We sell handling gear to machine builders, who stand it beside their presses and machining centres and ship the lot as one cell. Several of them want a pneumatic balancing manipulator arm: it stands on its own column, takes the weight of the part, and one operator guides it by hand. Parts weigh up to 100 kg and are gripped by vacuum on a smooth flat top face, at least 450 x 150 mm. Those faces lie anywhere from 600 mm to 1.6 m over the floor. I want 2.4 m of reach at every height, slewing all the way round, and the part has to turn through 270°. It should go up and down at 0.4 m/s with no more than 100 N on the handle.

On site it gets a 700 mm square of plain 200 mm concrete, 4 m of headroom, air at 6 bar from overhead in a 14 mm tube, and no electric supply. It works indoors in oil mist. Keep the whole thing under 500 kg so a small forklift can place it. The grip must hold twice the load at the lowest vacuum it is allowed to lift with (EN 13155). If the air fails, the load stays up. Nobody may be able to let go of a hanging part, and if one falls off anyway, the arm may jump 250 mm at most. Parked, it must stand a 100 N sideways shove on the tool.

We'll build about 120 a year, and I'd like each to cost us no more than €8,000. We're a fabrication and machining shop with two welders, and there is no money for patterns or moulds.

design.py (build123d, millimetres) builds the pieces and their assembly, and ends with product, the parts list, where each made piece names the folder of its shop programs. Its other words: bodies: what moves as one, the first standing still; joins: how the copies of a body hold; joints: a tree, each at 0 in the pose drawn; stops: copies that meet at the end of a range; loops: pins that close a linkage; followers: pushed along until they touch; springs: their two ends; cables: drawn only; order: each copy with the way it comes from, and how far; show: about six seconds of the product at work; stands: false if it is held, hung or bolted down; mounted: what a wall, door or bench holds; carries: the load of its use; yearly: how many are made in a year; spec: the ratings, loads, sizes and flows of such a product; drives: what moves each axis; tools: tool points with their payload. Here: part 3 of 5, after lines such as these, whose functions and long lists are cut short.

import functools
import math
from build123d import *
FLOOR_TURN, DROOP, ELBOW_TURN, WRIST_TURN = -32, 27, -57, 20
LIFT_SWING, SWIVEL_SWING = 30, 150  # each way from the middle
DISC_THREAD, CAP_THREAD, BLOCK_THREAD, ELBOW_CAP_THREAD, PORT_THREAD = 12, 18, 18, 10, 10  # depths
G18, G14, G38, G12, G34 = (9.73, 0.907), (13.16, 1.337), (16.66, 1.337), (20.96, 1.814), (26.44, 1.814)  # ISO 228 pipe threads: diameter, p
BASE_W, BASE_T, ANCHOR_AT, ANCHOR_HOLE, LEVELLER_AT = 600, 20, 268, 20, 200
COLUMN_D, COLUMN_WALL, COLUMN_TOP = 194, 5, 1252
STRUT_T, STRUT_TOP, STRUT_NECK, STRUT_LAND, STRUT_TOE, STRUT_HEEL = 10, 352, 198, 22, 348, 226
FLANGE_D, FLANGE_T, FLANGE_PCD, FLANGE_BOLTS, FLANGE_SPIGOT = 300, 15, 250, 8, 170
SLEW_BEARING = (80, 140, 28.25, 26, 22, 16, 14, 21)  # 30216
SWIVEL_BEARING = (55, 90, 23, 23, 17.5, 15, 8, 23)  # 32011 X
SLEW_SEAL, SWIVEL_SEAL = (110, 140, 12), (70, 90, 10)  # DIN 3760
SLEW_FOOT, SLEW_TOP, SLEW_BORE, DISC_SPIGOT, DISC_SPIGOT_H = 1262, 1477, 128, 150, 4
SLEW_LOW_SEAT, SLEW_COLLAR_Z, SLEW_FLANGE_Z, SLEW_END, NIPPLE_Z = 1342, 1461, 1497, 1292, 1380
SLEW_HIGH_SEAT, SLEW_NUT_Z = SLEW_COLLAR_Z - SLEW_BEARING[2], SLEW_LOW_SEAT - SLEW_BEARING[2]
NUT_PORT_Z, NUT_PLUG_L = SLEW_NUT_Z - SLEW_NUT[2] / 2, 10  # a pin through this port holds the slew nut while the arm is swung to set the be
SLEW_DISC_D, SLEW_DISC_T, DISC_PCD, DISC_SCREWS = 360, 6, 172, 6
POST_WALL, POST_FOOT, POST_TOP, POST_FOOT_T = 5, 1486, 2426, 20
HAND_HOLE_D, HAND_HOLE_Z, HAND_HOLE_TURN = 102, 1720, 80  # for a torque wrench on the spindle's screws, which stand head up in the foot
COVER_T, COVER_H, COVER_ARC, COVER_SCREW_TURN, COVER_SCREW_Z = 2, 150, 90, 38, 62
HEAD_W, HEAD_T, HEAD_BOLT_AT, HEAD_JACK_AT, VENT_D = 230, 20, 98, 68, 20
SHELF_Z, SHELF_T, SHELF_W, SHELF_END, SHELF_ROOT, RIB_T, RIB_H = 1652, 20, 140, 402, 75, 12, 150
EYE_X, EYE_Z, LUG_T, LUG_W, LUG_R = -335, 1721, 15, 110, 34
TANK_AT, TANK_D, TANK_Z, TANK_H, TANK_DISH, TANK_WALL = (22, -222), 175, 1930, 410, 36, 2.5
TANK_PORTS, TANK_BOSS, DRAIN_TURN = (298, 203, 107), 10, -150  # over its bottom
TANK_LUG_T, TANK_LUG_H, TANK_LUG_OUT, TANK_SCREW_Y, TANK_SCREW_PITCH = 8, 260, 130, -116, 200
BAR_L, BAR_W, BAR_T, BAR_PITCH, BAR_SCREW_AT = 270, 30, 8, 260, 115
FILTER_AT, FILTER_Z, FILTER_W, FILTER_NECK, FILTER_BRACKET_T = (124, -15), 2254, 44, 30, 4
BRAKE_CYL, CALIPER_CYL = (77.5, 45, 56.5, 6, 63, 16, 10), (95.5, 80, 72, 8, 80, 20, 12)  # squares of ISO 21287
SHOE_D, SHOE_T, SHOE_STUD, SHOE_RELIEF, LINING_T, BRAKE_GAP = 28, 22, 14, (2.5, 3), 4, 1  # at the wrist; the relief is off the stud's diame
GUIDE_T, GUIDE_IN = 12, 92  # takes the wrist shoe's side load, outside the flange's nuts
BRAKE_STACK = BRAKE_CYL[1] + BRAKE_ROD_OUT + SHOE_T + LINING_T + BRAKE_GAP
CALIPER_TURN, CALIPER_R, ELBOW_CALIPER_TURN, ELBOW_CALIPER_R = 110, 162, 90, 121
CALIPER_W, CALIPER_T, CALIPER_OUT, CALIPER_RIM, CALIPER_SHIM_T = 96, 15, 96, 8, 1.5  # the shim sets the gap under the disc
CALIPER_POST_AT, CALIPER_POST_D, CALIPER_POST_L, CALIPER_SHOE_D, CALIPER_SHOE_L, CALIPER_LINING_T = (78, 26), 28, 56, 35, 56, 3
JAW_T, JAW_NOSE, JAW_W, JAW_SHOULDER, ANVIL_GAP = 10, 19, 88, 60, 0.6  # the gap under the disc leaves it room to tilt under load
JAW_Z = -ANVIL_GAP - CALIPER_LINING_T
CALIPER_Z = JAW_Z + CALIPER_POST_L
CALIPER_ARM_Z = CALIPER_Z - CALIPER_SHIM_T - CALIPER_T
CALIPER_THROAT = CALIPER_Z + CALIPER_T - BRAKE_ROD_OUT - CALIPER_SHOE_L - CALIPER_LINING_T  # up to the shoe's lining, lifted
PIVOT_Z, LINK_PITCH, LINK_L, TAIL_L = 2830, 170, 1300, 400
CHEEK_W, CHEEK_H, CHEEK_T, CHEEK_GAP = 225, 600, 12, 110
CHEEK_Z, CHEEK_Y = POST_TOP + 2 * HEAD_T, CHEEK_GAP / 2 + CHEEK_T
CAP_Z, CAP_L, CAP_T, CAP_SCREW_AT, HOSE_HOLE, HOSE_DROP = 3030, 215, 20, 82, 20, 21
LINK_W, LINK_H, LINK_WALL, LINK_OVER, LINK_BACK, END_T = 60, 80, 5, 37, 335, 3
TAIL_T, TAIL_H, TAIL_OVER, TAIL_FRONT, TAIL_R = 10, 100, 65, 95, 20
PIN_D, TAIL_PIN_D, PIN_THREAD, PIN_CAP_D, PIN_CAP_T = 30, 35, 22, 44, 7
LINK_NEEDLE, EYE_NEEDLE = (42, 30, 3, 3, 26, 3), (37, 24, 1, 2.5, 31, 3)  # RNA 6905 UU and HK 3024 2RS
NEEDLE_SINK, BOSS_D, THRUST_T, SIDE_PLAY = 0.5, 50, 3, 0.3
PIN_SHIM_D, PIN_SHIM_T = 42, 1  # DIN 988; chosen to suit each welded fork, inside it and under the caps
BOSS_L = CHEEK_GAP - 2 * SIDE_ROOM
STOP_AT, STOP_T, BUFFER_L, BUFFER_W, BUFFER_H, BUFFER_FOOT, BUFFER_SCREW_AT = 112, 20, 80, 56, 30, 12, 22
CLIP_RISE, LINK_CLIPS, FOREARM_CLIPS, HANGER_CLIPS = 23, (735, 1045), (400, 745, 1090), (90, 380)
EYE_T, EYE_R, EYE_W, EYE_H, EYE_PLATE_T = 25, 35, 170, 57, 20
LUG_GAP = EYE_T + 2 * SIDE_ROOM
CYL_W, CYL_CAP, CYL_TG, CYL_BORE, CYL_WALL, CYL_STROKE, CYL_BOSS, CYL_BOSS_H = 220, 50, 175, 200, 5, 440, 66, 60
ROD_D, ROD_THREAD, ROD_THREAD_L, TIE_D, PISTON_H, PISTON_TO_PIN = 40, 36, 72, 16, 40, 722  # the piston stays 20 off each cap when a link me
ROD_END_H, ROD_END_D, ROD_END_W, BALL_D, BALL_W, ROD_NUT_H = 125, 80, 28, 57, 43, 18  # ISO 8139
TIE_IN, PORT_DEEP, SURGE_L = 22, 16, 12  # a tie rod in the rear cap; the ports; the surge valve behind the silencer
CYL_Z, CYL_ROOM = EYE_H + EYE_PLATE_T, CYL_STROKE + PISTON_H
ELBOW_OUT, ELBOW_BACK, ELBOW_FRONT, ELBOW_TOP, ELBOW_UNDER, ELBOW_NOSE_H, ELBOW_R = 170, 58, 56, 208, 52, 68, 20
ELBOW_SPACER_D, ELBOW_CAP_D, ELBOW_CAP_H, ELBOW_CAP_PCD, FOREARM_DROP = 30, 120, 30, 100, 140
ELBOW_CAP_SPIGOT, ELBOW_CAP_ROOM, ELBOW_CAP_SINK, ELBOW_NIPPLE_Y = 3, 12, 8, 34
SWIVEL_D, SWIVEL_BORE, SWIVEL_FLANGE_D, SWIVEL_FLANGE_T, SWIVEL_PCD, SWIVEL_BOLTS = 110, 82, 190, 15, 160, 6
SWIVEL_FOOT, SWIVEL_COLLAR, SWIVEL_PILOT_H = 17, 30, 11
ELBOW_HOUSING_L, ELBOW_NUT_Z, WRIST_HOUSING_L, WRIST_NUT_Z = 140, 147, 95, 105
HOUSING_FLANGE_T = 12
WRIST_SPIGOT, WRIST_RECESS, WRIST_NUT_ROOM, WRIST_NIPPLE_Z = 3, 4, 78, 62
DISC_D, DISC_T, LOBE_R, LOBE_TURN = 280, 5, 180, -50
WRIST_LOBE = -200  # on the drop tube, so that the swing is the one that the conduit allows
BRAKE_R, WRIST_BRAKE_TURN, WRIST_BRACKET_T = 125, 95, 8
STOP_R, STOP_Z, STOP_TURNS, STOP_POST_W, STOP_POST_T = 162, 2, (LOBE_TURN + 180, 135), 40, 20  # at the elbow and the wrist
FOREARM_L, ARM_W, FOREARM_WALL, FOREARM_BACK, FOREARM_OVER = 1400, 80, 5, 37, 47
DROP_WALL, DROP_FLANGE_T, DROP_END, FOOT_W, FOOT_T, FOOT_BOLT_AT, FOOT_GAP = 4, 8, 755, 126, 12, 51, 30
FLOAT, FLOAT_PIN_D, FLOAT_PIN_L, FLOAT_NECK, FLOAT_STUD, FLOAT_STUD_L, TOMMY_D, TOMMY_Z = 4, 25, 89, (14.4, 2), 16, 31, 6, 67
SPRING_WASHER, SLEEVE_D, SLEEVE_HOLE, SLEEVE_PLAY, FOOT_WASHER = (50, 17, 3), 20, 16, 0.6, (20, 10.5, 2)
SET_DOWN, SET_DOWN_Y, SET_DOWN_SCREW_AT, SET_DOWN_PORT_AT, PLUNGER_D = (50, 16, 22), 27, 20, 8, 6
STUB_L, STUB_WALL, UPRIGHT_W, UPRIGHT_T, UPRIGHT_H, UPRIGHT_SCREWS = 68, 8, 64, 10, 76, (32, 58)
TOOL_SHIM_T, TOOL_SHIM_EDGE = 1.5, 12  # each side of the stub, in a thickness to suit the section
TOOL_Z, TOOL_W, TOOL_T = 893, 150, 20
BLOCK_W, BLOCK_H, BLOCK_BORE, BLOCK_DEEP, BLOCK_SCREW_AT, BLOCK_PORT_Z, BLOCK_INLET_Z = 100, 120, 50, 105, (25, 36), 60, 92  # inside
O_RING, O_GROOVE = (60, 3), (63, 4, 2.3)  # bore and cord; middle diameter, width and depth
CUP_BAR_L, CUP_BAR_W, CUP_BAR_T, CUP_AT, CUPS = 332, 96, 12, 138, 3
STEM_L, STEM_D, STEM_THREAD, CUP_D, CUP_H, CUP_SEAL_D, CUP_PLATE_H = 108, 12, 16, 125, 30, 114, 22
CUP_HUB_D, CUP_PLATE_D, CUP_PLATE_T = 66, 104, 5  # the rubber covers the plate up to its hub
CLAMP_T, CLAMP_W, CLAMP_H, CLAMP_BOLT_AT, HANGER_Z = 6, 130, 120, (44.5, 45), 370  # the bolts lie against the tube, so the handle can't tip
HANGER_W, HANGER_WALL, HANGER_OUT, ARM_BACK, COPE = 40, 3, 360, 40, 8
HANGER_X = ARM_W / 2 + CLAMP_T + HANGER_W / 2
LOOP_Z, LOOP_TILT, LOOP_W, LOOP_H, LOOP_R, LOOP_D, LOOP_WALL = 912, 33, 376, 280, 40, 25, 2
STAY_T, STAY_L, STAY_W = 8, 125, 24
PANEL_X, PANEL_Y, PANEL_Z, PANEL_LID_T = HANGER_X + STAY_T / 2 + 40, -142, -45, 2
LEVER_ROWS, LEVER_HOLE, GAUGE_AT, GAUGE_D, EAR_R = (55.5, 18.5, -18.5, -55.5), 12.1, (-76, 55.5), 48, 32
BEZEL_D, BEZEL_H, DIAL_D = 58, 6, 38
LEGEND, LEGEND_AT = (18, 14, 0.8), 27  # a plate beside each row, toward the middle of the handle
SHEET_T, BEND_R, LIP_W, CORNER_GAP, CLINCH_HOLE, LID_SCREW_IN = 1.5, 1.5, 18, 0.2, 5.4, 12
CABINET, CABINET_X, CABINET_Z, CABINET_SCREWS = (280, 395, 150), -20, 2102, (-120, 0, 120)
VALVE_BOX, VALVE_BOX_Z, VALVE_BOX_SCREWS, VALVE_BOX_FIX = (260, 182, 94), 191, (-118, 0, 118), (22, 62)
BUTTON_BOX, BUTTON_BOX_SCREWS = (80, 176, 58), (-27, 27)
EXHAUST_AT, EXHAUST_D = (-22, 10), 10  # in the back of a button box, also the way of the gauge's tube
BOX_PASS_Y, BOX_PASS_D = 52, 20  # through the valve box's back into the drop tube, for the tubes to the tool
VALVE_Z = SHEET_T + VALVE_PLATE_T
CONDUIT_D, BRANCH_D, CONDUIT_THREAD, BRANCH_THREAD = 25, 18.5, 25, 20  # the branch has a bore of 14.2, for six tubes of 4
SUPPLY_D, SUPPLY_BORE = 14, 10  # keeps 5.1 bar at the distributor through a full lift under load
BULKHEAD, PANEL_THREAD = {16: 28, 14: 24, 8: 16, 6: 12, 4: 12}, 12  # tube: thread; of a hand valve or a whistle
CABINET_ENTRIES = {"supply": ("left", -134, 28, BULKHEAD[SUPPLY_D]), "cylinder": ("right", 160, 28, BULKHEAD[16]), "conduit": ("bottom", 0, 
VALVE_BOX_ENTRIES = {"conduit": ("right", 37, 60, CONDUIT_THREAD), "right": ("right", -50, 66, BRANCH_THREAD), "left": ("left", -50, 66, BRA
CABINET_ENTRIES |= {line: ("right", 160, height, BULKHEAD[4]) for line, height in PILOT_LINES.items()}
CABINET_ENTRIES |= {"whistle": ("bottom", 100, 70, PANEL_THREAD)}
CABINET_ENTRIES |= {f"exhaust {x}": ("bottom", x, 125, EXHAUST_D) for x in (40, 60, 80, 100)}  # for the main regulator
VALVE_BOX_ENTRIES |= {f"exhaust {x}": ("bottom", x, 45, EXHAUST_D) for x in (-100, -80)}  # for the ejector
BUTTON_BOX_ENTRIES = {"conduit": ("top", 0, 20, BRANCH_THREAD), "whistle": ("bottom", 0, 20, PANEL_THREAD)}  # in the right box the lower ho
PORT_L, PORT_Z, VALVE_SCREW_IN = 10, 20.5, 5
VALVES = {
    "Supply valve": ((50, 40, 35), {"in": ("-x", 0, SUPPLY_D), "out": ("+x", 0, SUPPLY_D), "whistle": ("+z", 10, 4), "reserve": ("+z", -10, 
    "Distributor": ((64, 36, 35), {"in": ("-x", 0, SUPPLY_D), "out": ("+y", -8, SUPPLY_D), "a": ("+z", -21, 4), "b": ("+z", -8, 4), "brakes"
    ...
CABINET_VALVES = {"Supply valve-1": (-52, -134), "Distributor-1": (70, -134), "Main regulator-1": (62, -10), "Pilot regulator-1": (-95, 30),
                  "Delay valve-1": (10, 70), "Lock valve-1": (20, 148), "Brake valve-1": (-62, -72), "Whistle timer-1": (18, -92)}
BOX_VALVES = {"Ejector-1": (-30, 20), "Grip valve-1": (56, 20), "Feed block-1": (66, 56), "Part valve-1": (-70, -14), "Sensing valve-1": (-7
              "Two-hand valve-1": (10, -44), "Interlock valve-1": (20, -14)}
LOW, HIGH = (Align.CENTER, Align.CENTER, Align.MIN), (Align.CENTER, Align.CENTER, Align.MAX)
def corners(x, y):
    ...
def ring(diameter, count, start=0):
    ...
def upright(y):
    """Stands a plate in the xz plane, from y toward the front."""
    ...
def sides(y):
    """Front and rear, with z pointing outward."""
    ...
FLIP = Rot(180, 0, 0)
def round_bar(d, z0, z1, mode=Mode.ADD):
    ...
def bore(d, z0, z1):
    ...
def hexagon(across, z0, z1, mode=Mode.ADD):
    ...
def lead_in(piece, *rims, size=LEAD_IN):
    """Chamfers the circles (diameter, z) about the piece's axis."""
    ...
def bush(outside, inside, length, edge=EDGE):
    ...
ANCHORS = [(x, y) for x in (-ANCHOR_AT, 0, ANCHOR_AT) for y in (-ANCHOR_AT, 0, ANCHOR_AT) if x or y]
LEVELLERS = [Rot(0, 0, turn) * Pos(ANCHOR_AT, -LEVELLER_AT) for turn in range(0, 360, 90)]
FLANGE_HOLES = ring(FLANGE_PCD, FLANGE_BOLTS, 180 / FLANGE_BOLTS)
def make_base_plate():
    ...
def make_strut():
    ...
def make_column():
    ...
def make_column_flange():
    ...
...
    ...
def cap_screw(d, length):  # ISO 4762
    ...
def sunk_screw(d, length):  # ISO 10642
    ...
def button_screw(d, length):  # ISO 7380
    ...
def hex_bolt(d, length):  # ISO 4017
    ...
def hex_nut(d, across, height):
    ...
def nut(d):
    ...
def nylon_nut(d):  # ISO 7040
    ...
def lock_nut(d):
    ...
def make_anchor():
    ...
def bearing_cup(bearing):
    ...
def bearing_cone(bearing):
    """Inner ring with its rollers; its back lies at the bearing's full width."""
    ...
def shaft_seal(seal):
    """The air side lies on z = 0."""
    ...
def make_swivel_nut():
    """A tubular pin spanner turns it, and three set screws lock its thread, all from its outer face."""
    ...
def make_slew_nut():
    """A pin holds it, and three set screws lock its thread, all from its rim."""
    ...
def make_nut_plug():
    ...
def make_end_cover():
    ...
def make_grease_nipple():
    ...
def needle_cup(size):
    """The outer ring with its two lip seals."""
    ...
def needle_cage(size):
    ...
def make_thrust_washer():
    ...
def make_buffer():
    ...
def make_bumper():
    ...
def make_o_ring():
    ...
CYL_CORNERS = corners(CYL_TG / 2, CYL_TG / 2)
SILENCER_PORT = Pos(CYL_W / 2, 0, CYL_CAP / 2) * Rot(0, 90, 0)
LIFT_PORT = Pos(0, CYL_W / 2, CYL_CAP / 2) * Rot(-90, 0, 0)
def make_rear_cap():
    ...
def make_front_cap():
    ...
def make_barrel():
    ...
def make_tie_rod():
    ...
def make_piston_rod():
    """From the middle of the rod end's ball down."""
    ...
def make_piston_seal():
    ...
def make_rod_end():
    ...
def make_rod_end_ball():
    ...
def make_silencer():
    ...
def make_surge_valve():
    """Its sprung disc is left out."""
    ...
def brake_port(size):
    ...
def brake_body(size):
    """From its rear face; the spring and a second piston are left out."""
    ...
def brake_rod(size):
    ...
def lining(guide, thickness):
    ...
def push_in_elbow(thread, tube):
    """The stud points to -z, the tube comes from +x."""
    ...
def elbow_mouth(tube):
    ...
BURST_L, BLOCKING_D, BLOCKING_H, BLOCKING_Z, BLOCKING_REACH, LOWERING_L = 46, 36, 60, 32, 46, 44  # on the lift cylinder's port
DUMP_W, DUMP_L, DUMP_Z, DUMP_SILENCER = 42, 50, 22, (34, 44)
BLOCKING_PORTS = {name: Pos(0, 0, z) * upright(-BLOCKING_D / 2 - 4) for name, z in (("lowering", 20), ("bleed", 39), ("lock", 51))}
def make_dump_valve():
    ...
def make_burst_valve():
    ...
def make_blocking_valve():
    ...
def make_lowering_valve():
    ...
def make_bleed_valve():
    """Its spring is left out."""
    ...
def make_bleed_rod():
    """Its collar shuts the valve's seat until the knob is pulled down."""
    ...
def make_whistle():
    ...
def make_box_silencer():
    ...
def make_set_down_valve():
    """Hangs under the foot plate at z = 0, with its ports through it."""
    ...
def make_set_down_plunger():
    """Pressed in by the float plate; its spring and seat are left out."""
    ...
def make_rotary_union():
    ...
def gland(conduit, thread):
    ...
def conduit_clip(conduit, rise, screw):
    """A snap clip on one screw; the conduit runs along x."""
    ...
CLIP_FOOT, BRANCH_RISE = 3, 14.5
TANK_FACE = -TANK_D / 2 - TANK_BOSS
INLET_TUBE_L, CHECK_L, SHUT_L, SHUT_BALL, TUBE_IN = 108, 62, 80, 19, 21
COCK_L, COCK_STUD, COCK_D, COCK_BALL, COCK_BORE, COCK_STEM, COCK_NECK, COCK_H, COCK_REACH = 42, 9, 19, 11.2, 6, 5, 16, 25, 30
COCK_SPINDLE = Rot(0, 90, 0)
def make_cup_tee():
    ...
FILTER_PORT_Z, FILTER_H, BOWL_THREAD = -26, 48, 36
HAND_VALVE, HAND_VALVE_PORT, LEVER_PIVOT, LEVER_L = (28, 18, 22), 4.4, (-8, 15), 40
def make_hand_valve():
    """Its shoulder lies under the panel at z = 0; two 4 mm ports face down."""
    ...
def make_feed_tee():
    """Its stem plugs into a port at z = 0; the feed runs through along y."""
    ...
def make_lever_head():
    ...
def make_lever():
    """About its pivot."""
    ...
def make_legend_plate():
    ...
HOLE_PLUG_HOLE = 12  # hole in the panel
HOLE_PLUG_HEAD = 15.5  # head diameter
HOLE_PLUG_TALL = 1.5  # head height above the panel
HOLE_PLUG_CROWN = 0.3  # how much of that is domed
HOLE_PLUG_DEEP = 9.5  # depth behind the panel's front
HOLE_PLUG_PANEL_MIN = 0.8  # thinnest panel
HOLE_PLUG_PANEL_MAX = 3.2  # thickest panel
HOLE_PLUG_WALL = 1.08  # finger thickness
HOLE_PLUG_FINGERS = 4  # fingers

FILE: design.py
def make_hole_plug():
    ball = (HOLE_PLUG_HEAD ** 2 / 4 + HOLE_PLUG_CROWN ** 2) / (2 * HOLE_PLUG_CROWN)
    shank, barb = HOLE_PLUG_HOLE / 2 - 0.05, HOLE_PLUG_HOLE / 2 + 0.2 + HOLE_PLUG_HOLE * 0.01
    with BuildPart() as plug:
        with Locations((0, 0, HOLE_PLUG_TALL / 2)):
            Cylinder(HOLE_PLUG_HEAD / 2, HOLE_PLUG_TALL)
        with Locations((0, 0, HOLE_PLUG_TALL - ball)):
            Sphere(ball, mode=Mode.INTERSECT)  # the head's crown
        with Locations((0, 0, -HOLE_PLUG_DEEP / 2)):
            Cylinder(shank - 0.5, HOLE_PLUG_DEEP)
        with Locations((0, 0, -HOLE_PLUG_PANEL_MIN / 4)):
            Cylinder(shank, HOLE_PLUG_PANEL_MIN / 2)
        with Locations((0, 0, -(HOLE_PLUG_PANEL_MIN / 2 + HOLE_PLUG_PANEL_MAX + 0.6) / 2)):
            Cone(barb, shank, HOLE_PLUG_PANEL_MAX + 0.6 - HOLE_PLUG_PANEL_MIN / 2)  # long ramp: wedges behind thin and thick panels
        with Locations((0, 0, -(HOLE_PLUG_PANEL_MAX + 0.6 + HOLE_PLUG_DEEP) / 2)):
            Cone(shank - 0.5, barb, HOLE_PLUG_DEEP - HOLE_PLUG_PANEL_MAX - 0.6)
        with Locations((0, 0, -HOLE_PLUG_DEEP / 2)):
            Cylinder(shank - HOLE_PLUG_WALL, HOLE_PLUG_DEEP, mode=Mode.SUBTRACT)
        with Locations((0, 0, -HOLE_PLUG_DEEP / 2 - 0.4)):
            with PolarLocations(HOLE_PLUG_HOLE / 2, HOLE_PLUG_FINGERS):
                Box(HOLE_PLUG_HOLE * 0.5, 0.8 + HOLE_PLUG_HOLE * 0.06, HOLE_PLUG_DEEP - 0.8, mode=Mode.SUBTRACT)  # slots between the fingers
    return plug.part


GROMMET_RIM, GROMMET_WALL, GROMMET_NOSE, GROMMET_BARB, GROMMET_SLOT = 1.2, 1.2, 5.5, 0.35, 1.4


def grommet(hole, panel, rim=GROMMET_RIM):
    """Snaps into the panel under z = 0."""
    r, shank, long = hole / 2, hole / 2 - 0.05, panel + GROMMET_NOSE
    with BuildPart() as piece:
        with BuildSketch(Plane.XZ):
            Polygon((r - GROMMET_WALL, GROMMET_RIM), (r - GROMMET_WALL, -long), (shank - 0.4, -long), (r + GROMMET_BARB, -panel - 0.8), (shank, -panel), (shank, 0), (r + rim, 0), (r + rim, GROMMET_RIM), align=None)
        revolve(axis=Axis.Z)
        with Locations((0, 0, -0.5)), PolarLocations(shank, 4):
            Box(r, GROMMET_SLOT, long, align=HIGH, mode=Mode.SUBTRACT)
    return piece.part


GAUGE_DEPTH = 26


def make_gauge_case():
    with BuildPart() as piece:
        round_bar(GAUGE_D + 2, 0, BEZEL_H)
        round_bar(GAUGE_D, -GAUGE_DEPTH + 6, 0)
        round_bar(10, -GAUGE_DEPTH - 6, -GAUGE_DEPTH + 6)
        bore(DIAL_D, 1, BEZEL_H)
        bore(4, -GAUGE_DEPTH - 6, -GAUGE_DEPTH + 4)
    return piece.part


def make_gauge_bezel():
    with BuildPart() as piece:
        add(bush(BEZEL_D, GAUGE_D + 2, BEZEL_H, 0))
        fillet(piece.edges().group_by(Axis.Z)[-1].sort_by(SortBy.RADIUS)[-1], 2)
    return piece.part


def make_gauge_dial():
    with BuildPart() as piece:
        round_bar(DIAL_D, 0, 2)
        with Locations((0, 0, 2)), PolarLocations(DIAL_D / 2 - 3, 11, -45, 297):
            Box(4, 0.8, 0.8, mode=Mode.SUBTRACT)
        round_bar(2, 2, 3.5)  # the pointer's arbor
    return piece.part


def make_gauge_pointer():
    with BuildPart() as piece:
        round_bar(5, 0, 1.5)
        with BuildSketch(Plane.XY.offset(0.8)):
            Polygon((-6, -1.2), (16, -0.3), (16, 0.3), (-6, 1.2), align=None)
        extrude(amount=0.6)
        Hole(1)
    return piece.part


STEM_TOP = 28


def make_cup_stem():
    """Its collar lies under the bar at z = 0."""
    with BuildPart() as piece:
        round_bar(STEM_THREAD, 0, STEM_TOP)
        hexagon(22, -6, 0)
        round_bar(STEM_D, -STEM_L, -6)
        hexagon(17, -STEM_L, -STEM_L + 6)
        round_bar(G14[0], -STEM_L - 8, -STEM_L)
        Hole(3)
        bore(G18[0], STEM_TOP - 8, STEM_TOP)
    return piece.part


def make_cup_plate():
    with BuildPart() as piece:
        round_bar(CUP_HUB_D, -CUP_PLATE_H, 0)
        round_bar(CUP_PLATE_D, -CUP_PLATE_H, CUP_PLATE_T - CUP_PLATE_H)
        lead_in(piece, (CUP_HUB_D, 0), size=3)
        Hole(4)
        bore(G14[0], -PORT_THREAD, 0)
    return piece.part


def make_cup():
    """A stout skirt with one shallow fold, moulded round its plate."""
    r, seal, plate, hub = CUP_D / 2, CUP_SEAL_D / 2, CUP_PLATE_D / 2, CUP_HUB_D / 2
    with BuildPart() as piece:
        with BuildSketch(Plane.XZ) as wall:
            Polygon((8, 0), (8, -4), (seal - 5, -4), (seal - 3, -22), (seal, -CUP_H), (r, -CUP_H), (r, 3 - CUP_H), (r - 3, -18), (r, -12), (r, -2), (seal, 8), (hub, 14), (hub, CUP_PLATE_T), (plate, CUP_PLATE_T), (plate, 0), align=None)
            fillet([v for v in wall.vertices() if v.X > seal - 1 and v.Y > -20], 2)
        revolve(axis=Axis.Z)
    return piece.part


# ---------------------------------------------------------------- frames of the links and units

BASE = Rot(0, 0, FLOOR_TURN)
UPPER = Pos(0, 0, PIVOT_Z) * Rot(0, DROOP, 0)
LOWER = Pos(0, 0, -LINK_PITCH) * UPPER
TAIL = UPPER * Pos(-TAIL_L, 0, 0)
EYE = Pos(EYE_X, 0, EYE_Z)
CYL_TILT = math.degrees(math.atan2(TAIL.position.X - EYE_X, TAIL.position.Z - EYE_Z))
CYLINDER = EYE * Rot(0, CYL_TILT, 0)
ROD = Pos(TAIL.position) * Rot(0, CYL_TILT, 0)
ELBOW = Pos((LOWER * Pos(LINK_L, 0, 0)).position)
FOREARM = ELBOW * Pos(ELBOW_OUT, 0, -FOREARM_DROP) * Rot(0, 0, ELBOW_TURN)
ELBOW_SPINDLE = FOREARM * Pos(0, 0, ARM_W / 2 + SWIVEL_FLANGE_T + DISC_T)
ELBOW_AXIS = Pos(ELBOW_SPINDLE.position)
WRIST_AXIS = FOREARM * Pos(FOREARM_L, 0, -ARM_W / 2 - SWIVEL_FLANGE_T + WRIST_SPIGOT - WRIST_HOUSING_L - SWIVEL_FOOT)
WRIST_FLANGE = FOREARM * Pos(FOREARM_L, 0, -ARM_W / 2)
DROP = WRIST_AXIS * Pos(0, 0, -DISC_T) * Rot(0, 0, WRIST_TURN)
WRIST_SPINDLE = DROP * Pos(0, 0, DISC_T) * Rot(0, 0, WRIST_LOBE - LOBE_TURN)
HANDLE = DROP * Pos(0, -HANGER_OUT, -LOOP_Z) * Rot(90 - LOOP_TILT, 0, 0)
BLOCK = DROP * Pos(0, 0, -TOOL_Z - TOOL_T - BLOCK_H)
FOOT = DROP * Pos(0, 0, -DROP_END - FOOT_T)
SET_DOWN_VALVE = FOOT * Pos(0, SET_DOWN_Y)
CALIPER = Rot(0, 0, CALIPER_TURN)
HAND_HOLE = Rot(0, 0, HAND_HOLE_TURN) * Pos(0, 0, HAND_HOLE_Z)
TANK = Pos(*TANK_AT, TANK_Z)
FILTER = Pos(*FILTER_AT, FILTER_Z)
CAB = Location(Plane((CABINET_X, COLUMN_D / 2 + BAR_T, CABINET_Z), (-1, 0, 0), (0, 1, 0)))
BOX = DROP * Pos(0, 0, -VALVE_BOX_Z) * upright(-ARM_W / 2)
BUTTONS = [HANDLE * Pos(side * PANEL_X, PANEL_Y, PANEL_Z) for side in (-1, 1)]
PANELS = [box * Pos(0, 0, BUTTON_BOX[2]) for box in BUTTONS]
GAUGE = PANELS[1] * Pos(*GAUGE_AT, PANEL_LID_T)
BOX_PASS = BOX * Pos(0, BOX_PASS_Y, VALVE_Z)

PIVOTS = [Pos(0, 0, PIVOT_Z), Pos(0, 0, PIVOT_Z - LINK_PITCH), ELBOW * Pos(0, 0, LINK_PITCH), ELBOW]
FORKS = [(p, CHEEK_GAP / 2, CHEEK_T) for p in PIVOTS] + [(EYE, LUG_GAP / 2, LUG_T)]
PINS = [(p, CHEEK_Y + PIN_SHIM_T) for p in PIVOTS] + [(TAIL, LINK_W / 2 + TAIL_T), (EYE, LUG_GAP / 2 + LUG_T + PIN_SHIM_T)]
NEEDLE_Y = BOSS_L / 2 - NEEDLE_SINK - LINK_NEEDLE[1]
NEEDLES, EYE_BEARING = [p * side for p in PIVOTS for side in sides(NEEDLE_Y)], EYE * upright(EYE_NEEDLE[1] / 2)
STOPS = [PIVOTS[1] * Rot(0, LIFT_SWING, 0) * Pos(STOP_AT, 0, -LINK_H / 2 - BUFFER_H), PIVOTS[0] * Rot(0, -LIFT_SWING, 0) * Pos(STOP_AT, 0, LINK_H / 2 + BUFFER_H) * FLIP]
SWIVELS = [(ELBOW_AXIS, ELBOW_NUT_Z), (WRIST_AXIS, WRIST_NUT_Z)]
SLEW_SEATS = [Pos(0, 0, SLEW_HIGH_SEAT), Pos(0, 0, SLEW_LOW_SEAT) * FLIP]
SWIVEL_SEATS = [seat for axis, nut_z in SWIVELS for seat in (axis * Pos(0, 0, SWIVEL_COLLAR + SWIVEL_BEARING[2]) * FLIP, axis * Pos(0, 0, nut_z - SWIVEL_BEARING[2]))]
STOP_POSTS = [axis * Rot(0, 0, turn) * Pos(STOP_R, 0, STOP_Z) for (axis, _), turn in zip(SWIVELS, STOP_TURNS)]
BUMPERS = [post * side for post in STOP_POSTS for side in sides(STOP_POST_T / 2)]
NIPPLES = [BASE * Pos(0, COLUMN_D / 2, NIPPLE_Z) * Rot(-90, 0, 0), ELBOW_AXIS * Pos(0, 0, SWIVEL_FOOT + ELBOW_HOUSING_L) * ELBOW_NIPPLE, WRIST_AXIS * Pos(0, 0, SWIVEL_FOOT) * WRIST_NIPPLE]
CALIPERS, WRIST_PAD = [CALIPER * Pos(CALIPER_R, 0, SLEW_TOP), ELBOW_AXIS * ELBOW_CALIPER * Pos(0, 0, -DISC_T)], WRIST_AXIS * WRIST_BRAKE
BRAKES = [*[c * Pos(0, 0, CALIPER_Z + CALIPER_T + CALIPER_CYL[1]) * Rot(0, 180, 0) for c in CALIPERS], WRIST_PAD * Pos(0, 0, BRAKE_STACK) * FLIP * Rot(0, 0, 90)]
BRAKE_ELBOWS = [b * brake_port(size) * Rot(0, 0, turn) for b, size, turn in zip(BRAKES, (CALIPER_CYL, CALIPER_CYL, BRAKE_CYL), (-90, 150, 120))]
DRAIN = TANK * Pos(0, 0, COCK_STUD - TANK_BOSS - COCK_L / 2) * Rot(0, 0, DRAIN_TURN)
CUP_TEE = BLOCK * Pos(108, 54, 46) * Rot(0, 108, 0) * Rot(0, 0, 180)  # in the hose of the right cup, for the sensing valve; a cock here could vent that cup under a load
DRAIN_STEM = DRAIN * COCK_SPINDLE
TANK_FACES = [TANK * Pos(0, 0, z) * upright(TANK_FACE) for z in TANK_PORTS]
TANK_ELBOWS = [face * Rot(0, 0, -75) for face in TANK_FACES[:2]]
FILTER_ELBOWS = [FILTER * Pos(0, 0, FILTER_PORT_Z) * side * Rot(0, 0, turn) for side, turn in zip(sides(FILTER_W / 2), (-80, -105))]
INLET = TANK_ELBOWS[1] * elbow_mouth(SUPPLY_D) * Pos(0, 0, -TUBE_IN)  # along the inlet line, away from the tank
CHECK_VALVE = INLET * Pos(0, 0, INLET_TUBE_L - TUBE_IN)
SHUT_OFF = CHECK_VALVE * Pos(0, 0, CHECK_L + INLET_TUBE_L - 2 * TUBE_IN)
SHUT_OFF_STEM = SHUT_OFF * Pos(0, 0, SHUT_L / 2) * Rot(0, 0, 180) * Rot(0, 90, 0)
HEAD_ELBOW = Pos(0, 0, CAP_Z) * FLIP * Rot(0, 0, -90)
BREATHER = CYLINDER * Pos(0, 0, CYL_Z) * SILENCER_PORT
DUMP_VALVE = CYLINDER * Pos(0, 0, CYL_Z + CYL_CAP + CYL_ROOM) * LIFT_PORT * Rot(0, 0, 180)
BURST_VALVE = DUMP_VALVE * Pos(0, 0, DUMP_L)
BLOCKING_VALVE = BURST_VALVE * Pos(0, 0, BURST_L)
LOWERING_VALVE = BLOCKING_VALVE * BLOCKING_PORTS["lowering"]
BLEED_VALVE = BLOCKING_VALVE * BLOCKING_PORTS["bleed"]
CAB_ENTRY = {name: CAB * entry(CABINET, *e) for name, e in CABINET_ENTRIES.items()}
BOX_ENTRY = {name: BOX * entry(VALVE_BOX, *e) for name, e in VALVE_BOX_ENTRIES.items()}
BUTTON_ENTRY = [box * entry(BUTTON_BOX, *BUTTON_BOX_ENTRIES["conduit"]) for box in BUTTONS]

BUTTON_VENTS = [box * entry(BUTTON_BOX, *BUTTON_BOX_ENTRIES["whistle"]) for box in BUTTONS]
WHISTLES = [BUTTON_VENTS[0], CAB_ENTRY["whistle"]]
VALVE_AT = {name: box * Pos(*at, VALVE_Z) for box, valves in ((CAB, CABINET_VALVES), (BOX, BOX_VALVES)) for name, at in valves.items()}
HAND_VALVES = [PANELS[0] * Pos(0, LEVER_ROWS[-1]) * Rot(0, 0, 180)] + [PANELS[1] * Pos(0, y) for y in LEVER_ROWS]
LEVER_HEADS = [v * Pos(0, 0, PANEL_LID_T) for v in HAND_VALVES]
FEED_TEES = [v * Pos(-HAND_VALVE_PORT, 0, -HAND_VALVE[2]) for v in HAND_VALVES[1:4]]
SPRUNG, LATCHED = (0, 3, 4), (1, 2)  # grip and release spring back; brakes and load stay set
LEVERS = [head * Pos(LEVER_PIVOT[0], 0, LEVER_PIVOT[1]) for head in LEVER_HEADS]
CLIPS = [LOWER * Pos(x, 0, -LINK_H / 2) * FLIP for x in LINK_CLIPS] + [FOREARM * Pos(x, 0, -ARM_W / 2) * FLIP for x in FOREARM_CLIPS]
HANGERS = [DROP * Pos(side * HANGER_X, -HANGER_OUT, -HANGER_Z - HANGER_W / 2 - HANGER_L) * Rot(0, 0, 90 - 90 * side) for side in (-1, 1)]
BRANCH_CLIPS = [h * Pos(HANGER_W / 2, 0, HANGER_L - z) * Rot(0, 90, 0) for h in HANGERS for z in HANGER_CLIPS]
CLAMPS = [DROP * Pos(0, 0, -HANGER_Z) * Rot(0, 0, 90) * side for side in sides(ARM_W / 2)]
UPRIGHTS = [DROP * Pos(0, 0, -TOOL_Z) * Rot(0, 0, 90) * side for side in sides(ARM_W / 2 + TOOL_SHIM_T)]
STEMS = [BLOCK * place * Pos(0, 0, -CUP_BAR_T) for place in CUP_PLACES]
BLOCK_ELBOWS = [BLOCK * port * Rot(0, 0, 90) for port in BLOCK_PORTS] + [BLOCK * BLOCK_INLET * Rot(0, 0, -90)]
STEM_ELBOWS = [stem * Pos(0, 0, STEM_TOP) * Rot(0, 0, 60) for stem in STEMS[:2]]
LIDS = [(CAB, CABINET, CABINET_SCREWS, SHEET_T), (BOX, VALVE_BOX, VALVE_BOX_SCREWS, SHEET_T)] + [(box, BUTTON_BOX, BUTTON_BOX_SCREWS, PANEL_LID_T) for box in BUTTONS]
VALVE_SCREWS = {length: [(name, at * Pos(x, y, length - VALVE_SCREW_IN)) for name, at in VALVE_AT.items() if VALVES[kind(name)][0][2] == length - VALVE_SCREW_IN for x, y in valve_screws(kind(name))] for length in (30, 40, 50)}


def copies(places, piece):
    return [place * piece for place in places]


if __name__ == "__main__":
    assembly = Compound(children=[
        BASE * make_base_plate(),  # Base plate-1
        *copies([BASE * Rot(0, 0, 45 + 90 * k) * Pos(0, 0, BASE_T) * upright(STRUT_T / 2) for k in range(4)], make_strut()),  # Strut
        BASE * Pos(0, 0, BASE_T) * make_column(),  # Column-1
        BASE * Pos(0, 0, COLUMN_TOP) * make_column_flange(),  # Column flange-1
        *copies([BASE * Pos(x, y) for x, y in ANCHORS], make_anchor()),  # Anchor
        *copies([BASE * Pos(x, y, BASE_T) for x, y in ANCHORS], bush(30, 17, 3, 0)),  # Anchor washer
        *copies([BASE * Pos(x, y, BASE_T + 3) for x, y in ANCHORS], nut(16)),  # Anchor nut
        *copies([BASE * p * Pos(0, 0, 50) for p in LEVELLERS], cap_screw(12, 50)),  # Levelling screw
        *copies([BASE * p * Pos(0, 0, COLUMN_TOP + 2 * FLANGE_T) for p in FLANGE_HOLES], cap_screw(16, 50)),  # Column bolt
        *copies([BASE * p * Pos(0, 0, COLUMN_TOP) * FLIP for p in FLANGE_HOLES], nut(16)),  # Column nut
        BASE * Pos(0, 0, COLUMN_TOP + FLANGE_T) * make_slew_flange(),  # Slew flange-1
        BASE * Pos(0, 0, SLEW_FOOT) * make_slew_housing(),  # Slew housing-1
        *copies(NIPPLES, make_grease_nipple()),  # Grease nipple
        BASE * Pos(0, COLUMN_D / 2 - 1, NUT_PORT_Z) * Rot(-90, 0, 0) * make_nut_plug(),  # Nut plug-1
        *copies(SLEW_SEATS, bearing_cup(SLEW_BEARING)),  # Slew bearing cup
        *copies(SLEW_SEATS, bearing_cone(SLEW_BEARING)),  # Slew bearing cone
        Pos(0, 0, SLEW_TOP + 1) * FLIP * shaft_seal(SLEW_SEAL),  # Slew seal-1
        Pos(0, 0, SLEW_FOOT + 1) * make_end_cover(),  # End cover-1
        BASE * Pos(0, 0, SLEW_TOP) * make_slew_disc(),  # Slew disc-1
        *copies([BASE * p * Pos(0, 0, SLEW_TOP + SLEW_DISC_T) for p in ring(DISC_PCD, DISC_SCREWS)], sunk_screw(6, 16)),  # Disc screw
        Pos(0, 0, SLEW_PLATE_Z) * FLIP * make_slew_spindle(),  # Slew spindle-1
        Pos(0, 0, SLEW_NUT_Z) * FLIP * make_slew_nut(),  # Slew nut-1
        *copies([p * Pos(0, 0, SLEW_PLATE_Z + POST_FOOT_T) for p in SLEW_HOLES], cap_screw(12, 40)),  # Spindle screw

        HAND_HOLE * Pos(0, 0, POST_FOOT - HAND_HOLE_Z) * make_post(),  # Post-1
        HAND_HOLE * make_post_cover(),  # Post cover-1
        *copies([HAND_HOLE * p * Pos(0, 0, COVER_T) for p in COVER_SCREWS], button_screw(5, 8)),  # Cover screw
        Pos(0, 0, SLEW_PLATE_Z + POST_FOOT_T) * FLIP * make_post_foot(),  # Post foot-1
        Pos(0, 0, POST_TOP) * make_post_flange(),  # Post flange-1
        Pos(-SHELF_ROOT, 0, SHELF_Z) * make_shelf(),  # Shelf-1
        Pos(-COLUMN_D / 2, 0, SHELF_Z) * upright(RIB_T / 2) * make_shelf_rib(),  # Shelf rib-1
        *copies([EYE * side for side in sides(LUG_GAP / 2)], make_shelf_lug()),  # Shelf lug
        Pos(TANK_AT[0] - TANK_LUG_T, 0, TANK_Z + TANK_H / 2) * Rot(0, 0, 90) * upright(0) * make_tank_lug(),  # Tank lug-1
        *copies([CAB * Pos(0, side * BAR_PITCH / 2, -BAR_T) for side in (-1, 1)], make_cabinet_bar()),  # Cabinet bar
        Pos(0, 0, FILTER_Z) * make_filter_bracket(),  # Filter bracket-1
        CALIPER * Pos(0, 0, SLEW_TOP + CALIPER_ARM_Z) * make_caliper_arm(),  # Caliper arm-1

        *copies([c * Pos(0, 0, CALIPER_Z - CALIPER_SHIM_T) for c in CALIPERS], make_caliper_shim()),  # Caliper shim
        *copies([c * Pos(0, 0, CALIPER_Z) for c in CALIPERS], make_caliper_foot()),  # Caliper foot
        *copies([c * Pos(x, y, JAW_Z) for c in CALIPERS for x, y in CALIPER_POSTS], make_caliper_post()),  # Caliper post
        *copies([c * Pos(0, 0, JAW_Z - JAW_T) for c in CALIPERS], make_caliper_jaw()),  # Caliper jaw
        *copies([c * Pos(x, y, CALIPER_Z + CALIPER_T) for c in CALIPERS for x, y in CALIPER_POSTS], cap_screw(12, 80)),  # Caliper bolt
        *copies(BRAKES[:2], brake_body(CALIPER_CYL)),  # Caliper cylinder
        *copies(BRAKES[:2], brake_rod(CALIPER_CYL)),  # Caliper rod
        *copies([c * Pos(0, 0, CALIPER_THROAT + CALIPER_LINING_T) for c in CALIPERS], make_caliper_shoe()),  # Caliper shoe
        *copies([c * Pos(0, 0, z) for z in (CALIPER_THROAT, JAW_Z) for c in CALIPERS], lining(CALIPER_SHOE_D, CALIPER_LINING_T)),  # Caliper lining
        *copies([b * Pos(x, y) * FLIP for b in BRAKES[:2] for x, y in CALIPER_HOLES], cap_screw(8, 90)),  # Brake screw
        BRAKES[2] * brake_body(BRAKE_CYL),  # Brake cylinder-1
        BRAKES[2] * brake_rod(BRAKE_CYL),  # Brake rod-1
        WRIST_PAD * Pos(0, 0, BRAKE_GAP + LINING_T) * make_brake_shoe(),  # Brake shoe-1
        WRIST_PAD * Pos(0, 0, BRAKE_GAP) * lining(SHOE_D, LINING_T),  # Brake lining-1
        WRIST_PAD * Pos(0, 0, BRAKE_STACK - BRAKE_CYL[1] - GUIDE_T) * make_shoe_guide(),  # Shoe guide-1
        *copies([BRAKES[2] * Pos(x, y, -WRIST_BRACKET_T) * FLIP for x, y in BRAKE_HOLES], cap_screw(6, 65)),  # Wrist brake screw
        *copies(BRAKE_ELBOWS, push_in_elbow(G18, 6)),  # Brake elbow

        Pos(0, 0, POST_TOP + HEAD_T) * make_head_base(),  # Head base-1
        Pos(0, 0, CHEEK_Z) * sides(CHEEK_GAP / 2)[0] * make_front_cheek(),  # Front cheek-1
        Pos(0, 0, CHEEK_Z) * sides(CHEEK_GAP / 2)[1] * make_rear_cheek(),  # Rear cheek-1
        *copies([stop * Pos(0, 0, -STOP_T) for stop in STOPS], make_stop_plate()),  # Stop plate
        *copies(STOPS, make_buffer()),  # Lift buffer
        *copies([stop * p * Pos(0, 0, BUFFER_FOOT) for stop in STOPS for p in BUFFER_SCREWS], cap_screw(8, 25)),  # Buffer screw
        Pos(0, 0, CAP_Z) * make_head_cap(),  # Head cap-1
        *copies([Pos(x, 0, CAP_Z + CAP_T / 2) * side for side in sides(CHEEK_Y) for x in CAP_SCREWS], cap_screw(10, 25)),  # Cap screw
        *copies([Pos(x, y, CHEEK_Z) for x, y in corners(HEAD_BOLT_AT, HEAD_BOLT_AT)], cap_screw(12, 60)),  # Head bolt
        *copies([Pos(x, y, POST_TOP) * FLIP for x, y in corners(HEAD_BOLT_AT, HEAD_BOLT_AT)], nylon_nut(12)),  # Head nut
        *copies([Pos(x, y, POST_TOP + HEAD_T + 55) for x, y in HEAD_JACKS], cap_screw(12, 55)),  # Jack screw
        Pos(0, 0, CAP_Z + CAP_T) * make_rotary_union(),  # Rotary union-1
        HEAD_ELBOW * push_in_elbow(G12, SUPPLY_D),  # Head elbow-1
        Pos(0, 0, CAP_Z - HOSE_DROP) * sides(CHEEK_Y)[1] * grommet(HOSE_HOLE, CHEEK_T),  # Head grommet-1

        UPPER * make_upper_link(),  # Upper link-1
        LOWER * make_lower_link(),  # Lower link-1
        *copies([UPPER * upright(-LINK_W / 2), UPPER * FLIP * upright(-LINK_W / 2)], make_tail_plate()),  # Tail plate
        *copies([link * Pos(x, 0, 0) * Rot(0, turn, 0) for link, back in ((UPPER, LINK_BACK), (LOWER, LINK_OVER)) for x, turn in ((-back, -90), (LINK_L + LINK_OVER, 90))], make_link_end()),  # Link end
        *copies([p * upright(BOSS_L / 2) for p in PIVOTS], make_link_boss()),  # Link boss
        *copies([p * upright(NEEDLE_Y) for p in PIVOTS], make_bearing_spacer()),  # Bearing spacer
        *copies(NEEDLES, needle_cup(LINK_NEEDLE)),  # Needle bearing cup
        *copies(NEEDLES, needle_cage(LINK_NEEDLE)),  # Needle bearing cage
        EYE_BEARING * needle_cup(EYE_NEEDLE),  # Eye bearing cup-1
        EYE_BEARING * needle_cage(EYE_NEEDLE),  # Eye bearing cage-1
        *copies([p * side for p, y, _ in FORKS for side in sides(y - PIN_SHIM_T - THRUST_T)], make_thrust_washer()),  # Thrust washer
        *copies([p * side for p, y, _ in FORKS for side in sides(y - PIN_SHIM_T)], bush(PIN_SHIM_D, PIN_D, PIN_SHIM_T, 0)),  # Fork shim
        *copies([p * side for p, y, t in FORKS for side in sides(y + t)], bush(PIN_SHIM_D, PIN_D, PIN_SHIM_T, 0)),  # Cap shim
        *copies([p * upright(y) for p, y in PINS[:4]], make_link_pin()),  # Link pin
        TAIL * upright(PINS[4][1]) * make_tail_pin(),  # Tail pin-1
        EYE * upright(PINS[5][1]) * make_eye_pin(),  # Eye pin-1
        *copies([TAIL * side for side in sides(BALL_W / 2)], make_tail_spacer()),  # Tail spacer
        *copies([p * side for p, y in PINS for side in sides(y)], make_pin_cap()),  # Pin cap
        *copies([p * side for p, y in PINS for side in sides(y + PIN_CAP_T)], sunk_screw(10, 25)),  # Pin screw

        CYLINDER * Rot(0, 180, 0) * upright(EYE_T / 2) * make_cylinder_eye(),  # Cylinder eye-1
        CYLINDER * Pos(0, 0, EYE_H) * make_cylinder_plate(),  # Cylinder plate-1
        *copies([CYLINDER * Pos(x, y, EYE_H) * FLIP for x, y in CYL_CORNERS], cap_screw(16, 40)),  # Cylinder screw
        CYLINDER * Pos(0, 0, CYL_Z) * make_rear_cap(),  # Cylinder rear cap-1
        CYLINDER * Pos(0, 0, CYL_Z + CYL_CAP) * make_barrel(),  # Cylinder barrel-1
        CYLINDER * Pos(0, 0, CYL_Z + CYL_CAP + CYL_ROOM) * make_front_cap(),  # Cylinder front cap-1
        *copies([CYLINDER * Pos(x, y, CYL_Z + CYL_CAP) for x, y in CYL_CORNERS], make_tie_rod()),  # Tie rod
        ROD * make_piston_rod(),  # Piston rod-1
        ROD * Pos(0, 0, -PISTON_TO_PIN - PISTON_H / 2 - 6) * make_piston_seal(),  # Piston seal-1
        ROD * Pos(0, 0, -ROD_END_H - ROD_NUT_H) * hex_nut(ROD_THREAD, 55, ROD_NUT_H),  # Rod nut-1
        ROD * make_rod_end(),  # Rod end-1
        ROD * upright(0) * make_rod_end_ball(),  # Rod end ball-1
        BREATHER * Pos(0, 0, -PORT_DEEP) * make_surge_valve(),  # Surge valve-1
        BREATHER * make_silencer(),  # Silencer-1
        DUMP_VALVE * make_dump_valve(),  # Dump valve-1
        BURST_VALVE * make_burst_valve(),  # Burst valve-1
        BLOCKING_VALVE * make_blocking_valve(),  # Blocking valve-1
        LOWERING_VALVE * make_lowering_valve(),  # Lowering valve-1
        BLEED_VALVE * make_bleed_valve(),  # Bleed valve-1
        BLEED_VALVE * make_bleed_rod(),  # Bleed rod-1

        *copies([ELBOW * upright(-CHEEK_GAP / 2), ELBOW * upright(CHEEK_Y)], make_elbow_cheek()),  # Elbow cheek
        ELBOW * Pos(0, 0, LINK_PITCH / 2) * upright(CHEEK_GAP / 2) * make_elbow_spacer(),  # Elbow spacer-1
        *copies([ELBOW * Pos(0, 0, LINK_PITCH / 2) * side for side in sides(CHEEK_Y)], cap_screw(10, 25)),  # Spacer screw
        ELBOW_AXIS * Pos(0, 0, SWIVEL_FOOT) * make_elbow_housing(),  # Elbow housing-1
        ELBOW_AXIS * Pos(0, 0, SWIVEL_FOOT + ELBOW_HOUSING_L) * make_elbow_cap(),  # Elbow cap-1
        *copies([ELBOW_AXIS * p * Pos(0, 0, SWIVEL_FOOT + ELBOW_HOUSING_L + ELBOW_CAP_H - ELBOW_CAP_SINK) for p in ELBOW_CAP_SCREWS], cap_screw(5, 30)),  # Elbow cap screw
        ELBOW_AXIS * Pos(0, 0, ELBOW_BRACKET_Z) * make_elbow_bracket(),  # Elbow bracket-1
        STOP_POSTS[0] * upright(STOP_POST_T / 2) * make_stop_post(),  # Stop post-1
        STOP_POSTS[1] * upright(STOP_POST_T / 2) * make_wrist_stop_post(),  # Wrist stop post-1
        *copies(BUMPERS, make_bumper()),  # Bumper
        *copies(SWIVEL_SEATS, bearing_cup(SWIVEL_BEARING)),  # Swivel bearing cup
        *copies(SWIVEL_SEATS, bearing_cone(SWIVEL_BEARING)),  # Swivel bearing cone
        *copies([axis * Pos(0, 0, SWIVEL_FOOT + 1) for axis, _ in SWIVELS], shaft_seal(SWIVEL_SEAL)),  # Swivel seal
        *copies([axis * Pos(0, 0, nut_z) for axis, nut_z in SWIVELS], make_swivel_nut()),  # Swivel nut
        ELBOW_SPINDLE * make_elbow_spindle(),  # Elbow spindle-1
        *copies([spindle_at * Pos(0, 0, -DISC_T) for spindle_at in (ELBOW_SPINDLE, WRIST_SPINDLE)], make_swivel_disc()),  # Swivel disc
        *copies([ELBOW_SPINDLE * p * Pos(0, 0, SWIVEL_FLANGE_T) for p in SWIVEL_HOLES[1:]], cap_screw(10, 50)),  # Elbow bolt
        ELBOW_SPINDLE * SWIVEL_HOLES[0] * Pos(0, 0, SWIVEL_FLANGE_T) * cap_screw(10, 30),  # Elbow screw-1
        *copies([FOREARM * p * Pos(0, 0, ARM_W / 2) * FLIP for p in SWIVEL_HOLES[1:]], nylon_nut(10)),  # Elbow nut

        FOREARM * make_forearm(),  # Forearm-1
        *copies([FOREARM * Pos(-FOREARM_BACK, 0, 0) * Rot(0, -90, 0), FOREARM * Pos(FOREARM_L + FOREARM_OVER, 0, 0) * Rot(0, 90, 0)], make_forearm_end()),  # Forearm end
        FOREARM * Pos(0, 0, ARM_W / 2) * make_elbow_flange(),  # Elbow flange-1
        WRIST_FLANGE * FLIP * make_wrist_flange(),  # Wrist flange-1
        *copies(CLIPS, conduit_clip(CONDUIT_D, CLIP_RISE, 5)),  # Conduit clip
        *copies([clip * Pos(0, 0, CLIP_FOOT) for clip in CLIPS], button_screw(5, 8)),  # Clip screw
        WRIST_FLANGE * Pos(0, 0, -SWIVEL_FLANGE_T - HOUSING_FLANGE_T) * make_housing_flange(),  # Housing flange-1
        WRIST_AXIS * Pos(0, 0, SWIVEL_FOOT) * make_wrist_housing(),  # Wrist housing-1
        WRIST_AXIS * Pos(0, 0, BRAKE_STACK) * make_wrist_bracket(),  # Wrist bracket-1
        *copies([WRIST_FLANGE * p for p in WRIST_HOLES], cap_screw(10, 40)),  # Wrist bolt
        *copies([WRIST_FLANGE * p * Pos(0, 0, -SWIVEL_FLANGE_T - HOUSING_FLANGE_T) * FLIP for p in WRIST_HOLES], nylon_nut(10)),  # Wrist nut
        WRIST_SPINDLE * make_wrist_spindle(),  # Wrist spindle-1

        WRIST_SPINDLE * Pos(0, 0, -DISC_T - DROP_FLANGE_T) * make_drop_flange(),  # Drop flange-1
        *copies([WRIST_SPINDLE * p * Pos(0, 0, -DISC_T - DROP_FLANGE_T) * FLIP for p in SWIVEL_HOLES], cap_screw(10, 45)),  # Drop bolt
        *copies([WRIST_SPINDLE * p * Pos(0, 0, SWIVEL_FLANGE_T) for p in SWIVEL_HOLES], nylon_nut(10)),  # Drop nut
        DROP * make_drop_tube(),  # Drop tube-1
        FOOT * make_foot_plate(),  # Foot plate-1
        *copies([FOOT * Pos(x, y, FOOT_T) for x, y in FOOT_BOLTS], hex_bolt(10, 80)),  # Foot bolt
        *copies([FOOT * Pos(x, y) * FLIP for x, y in FOOT_BOLTS], make_foot_sleeve()),  # Foot sleeve
        *copies([FOOT * Pos(x, y, -SLEEVE_L) * FLIP for x, y in FOOT_BOLTS], bush(*FOOT_WASHER, 0)),  # Foot washer
        *copies([FOOT * Pos(x, y, -SLEEVE_L - FOOT_WASHER[2]) * FLIP for x, y in FOOT_BOLTS], nylon_nut(10)),  # Tool nut
        FOOT * make_float_pin(),  # Float pin-1
        SET_DOWN_VALVE * make_set_down_valve(),  # Set-down valve-1
        SET_DOWN_VALVE * make_set_down_plunger(),  # Set-down plunger-1
        *copies([SET_DOWN_VALVE * Pos(x, y, -SET_DOWN[2]) * FLIP for x, y in SET_DOWN_SCREWS], cap_screw(4, 30)),  # Set-down screw
        DROP * Pos(0, 0, FOOT_T - STUB_Z) * FLIP * make_float_plate(),  # Float plate-1
        DROP * Pos(0, 0, -STUB_Z) * make_float_bush(),  # Float bush-1
        DROP * Pos(0, 0, -SPRING_Z) * make_float_spring(),  # Float spring-1
        DROP * Pos(0, 0, -SPRING_Z) * FLIP * bush(*SPRING_WASHER, 0),  # Spring washer-1
        DROP * Pos(0, 0, -SPRING_Z - SPRING_WASHER[2]) * FLIP * nylon_nut(FLOAT_STUD),  # Spring nut-1

        DROP * Pos(0, 0, -STUB_Z) * make_tool_stub(),  # Tool stub-1
        *copies(UPRIGHTS, make_tool_upright()),  # Tool upright
        *copies([side * Pos(0, 0, -TOOL_SHIM_T) for side in UPRIGHTS], make_tool_shim()),  # Tool shim
        *copies([side * Pos(0, z, UPRIGHT_T) for side in UPRIGHTS for z in UPRIGHT_SCREWS], button_screw(8, 20)),  # Upright screw
        DROP * Pos(0, 0, -TOOL_Z - TOOL_T) * make_tool_plate(),  # Tool plate-1
        BLOCK * make_vacuum_block(),  # Vacuum block-1
        BLOCK * Pos(0, 0, BLOCK_H - O_GROOVE[2] / 2) * make_o_ring(),  # Block seal-1
        *copies([DROP * Pos(x, y, -TOOL_Z) for x, y in BLOCK_SCREWS], cap_screw(8, 35)),  # Block screw
        BLOCK * Pos(0, 0, -CUP_BAR_T) * make_cup_bar(),  # Cup bar-1
        *copies([BLOCK * Pos(x, y, -CUP_BAR_T) * FLIP for x, y in BLOCK_SCREWS], cap_screw(8, 25)),  # Cup bar screw
        *copies(STEMS, make_cup_stem()),  # Cup stem
        *copies([stem * Pos(0, 0, CUP_BAR_T) for stem in STEMS[:2]], hex_nut(STEM_THREAD, 22, 6)),  # Stem nut
        *copies([stem * Pos(0, 0, -STEM_L) for stem in STEMS], make_cup_plate()),  # Cup plate
        *copies([stem * Pos(0, 0, -STEM_L - CUP_PLATE_H) for stem in STEMS], make_cup()),  # Suction cup
        *copies(BLOCK_ELBOWS + STEM_ELBOWS, push_in_elbow(G18, 8)),  # Vacuum elbow
        CUP_TEE * make_cup_tee(),  # Cup tee-1

        *copies(CLAMPS, make_clamp_plate()),  # Clamp plate
        *copies([CLAMPS[0] * Pos(x, y, CLAMP_T) for x, y in corners(*CLAMP_BOLT_AT)], cap_screw(8, 110)),  # Clamp bolt
        *copies([CLAMPS[1] * Pos(x, y, CLAMP_T) for x, y in corners(*CLAMP_BOLT_AT)], nylon_nut(8)),  # Clamp nut
        *copies([DROP * Pos(side * HANGER_X, 0, -HANGER_Z) * upright(ARM_BACK) for side in (-1, 1)], make_hanger_arm()),  # Hanger arm
        *copies([DROP * Pos(side * HANGER_X, 0, -HANGER_Z) * end for side in (-1, 1) for end in (upright(ARM_BACK - ARM_L), sides(ARM_BACK)[1])], make_hanger_end()),  # Hanger end
        *copies(HANGERS, make_hanger()),  # Hanger
        *copies([HANDLE * Rot(0, 180, 0), HANDLE], make_loop_half()),  # Loop half
        *copies([HANDLE * Pos(side * HANGER_X - STAY_T / 2, 0, 0) * Rot(0, 90, 0) for side in (-1, 1)], make_box_stay()),  # Box stay
        *copies(BRANCH_CLIPS, conduit_clip(BRANCH_D, BRANCH_RISE, 3)),  # Branch clip
        *copies([clip * Pos(0, 0, CLIP_FOOT) for clip in BRANCH_CLIPS], button_screw(3, 6)),  # Branch clip screw
        *copies(BUTTONS, make_button_box()),  # Button box
        PANELS[0] * make_left_panel(),  # Left panel-1
        PANELS[1] * make_right_panel(),  # Right panel-1
        *copies([panel * Pos(side * LEGEND_AT, y, PANEL_LID_T) for panel, side in zip(PANELS, (1, -1)) for y in LEVER_ROWS], make_legend_plate()),  # Legend plate
        *copies(HAND_VALVES, make_hand_valve()),  # Hand valve
        *copies(FEED_TEES, make_feed_tee()),  # Feed tee
        *copies([LEVER_HEADS[k] for k in SPRUNG], make_lever_head()),  # Spring lever head
        *copies([LEVERS[k] for k in SPRUNG], make_lever()),  # Spring lever
        *copies([LEVER_HEADS[k] for k in LATCHED], make_lever_head()),  # Detent lever head
        *copies([LEVERS[k] for k in LATCHED], make_lever()),  # Detent lever
        PANELS[0] * Pos(0, LEVER_ROWS[0], PANEL_LID_T) * make_hole_plug(),  # White hole plug-1
        *copies([PANELS[0] * Pos(0, y, PANEL_LID_T) for y in LEVER_ROWS[1:-1]], make_hole_plug()),  # Hole plug
        GAUGE * make_gauge_case(),  # Gauge case-1
        GAUGE * make_gauge_bezel(),  # Gauge bezel-1
        GAUGE * Pos(0, 0, 1) * make_gauge_dial(),  # Gauge dial-1
        GAUGE * Pos(0, 0, 3) * Rot(0, 0, -45) * make_gauge_pointer(),  # Gauge pointer-1
        GAUGE * Pos(0, 0, -PANEL_LID_T - 5) * bush(GAUGE_D + 6, GAUGE_D, 5),  # Gauge ring-1
        BUTTONS[1] * Pos(*EXHAUST_AT) * FLIP * grommet(EXHAUST_D, SHEET_T),  # Grommet-1
        *copies(BUTTON_ENTRY, gland(BRANCH_D, BRANCH_THREAD)),  # Branch gland
        *copies(WHISTLES, make_whistle()),  # Whistle
        *copies([at * Pos(0, 0, -SHEET_T) * FLIP for at in WHISTLES], lock_nut(PANEL_THREAD)),  # Whistle nut
        BUTTON_VENTS[1] * make_box_silencer(),  # Box silencer-1
        BUTTON_VENTS[1] * Pos(0, 0, -SHEET_T) * FLIP * lock_nut(PANEL_THREAD),  # Box silencer nut-1

        BOX * make_valve_box(),  # Valve box-1
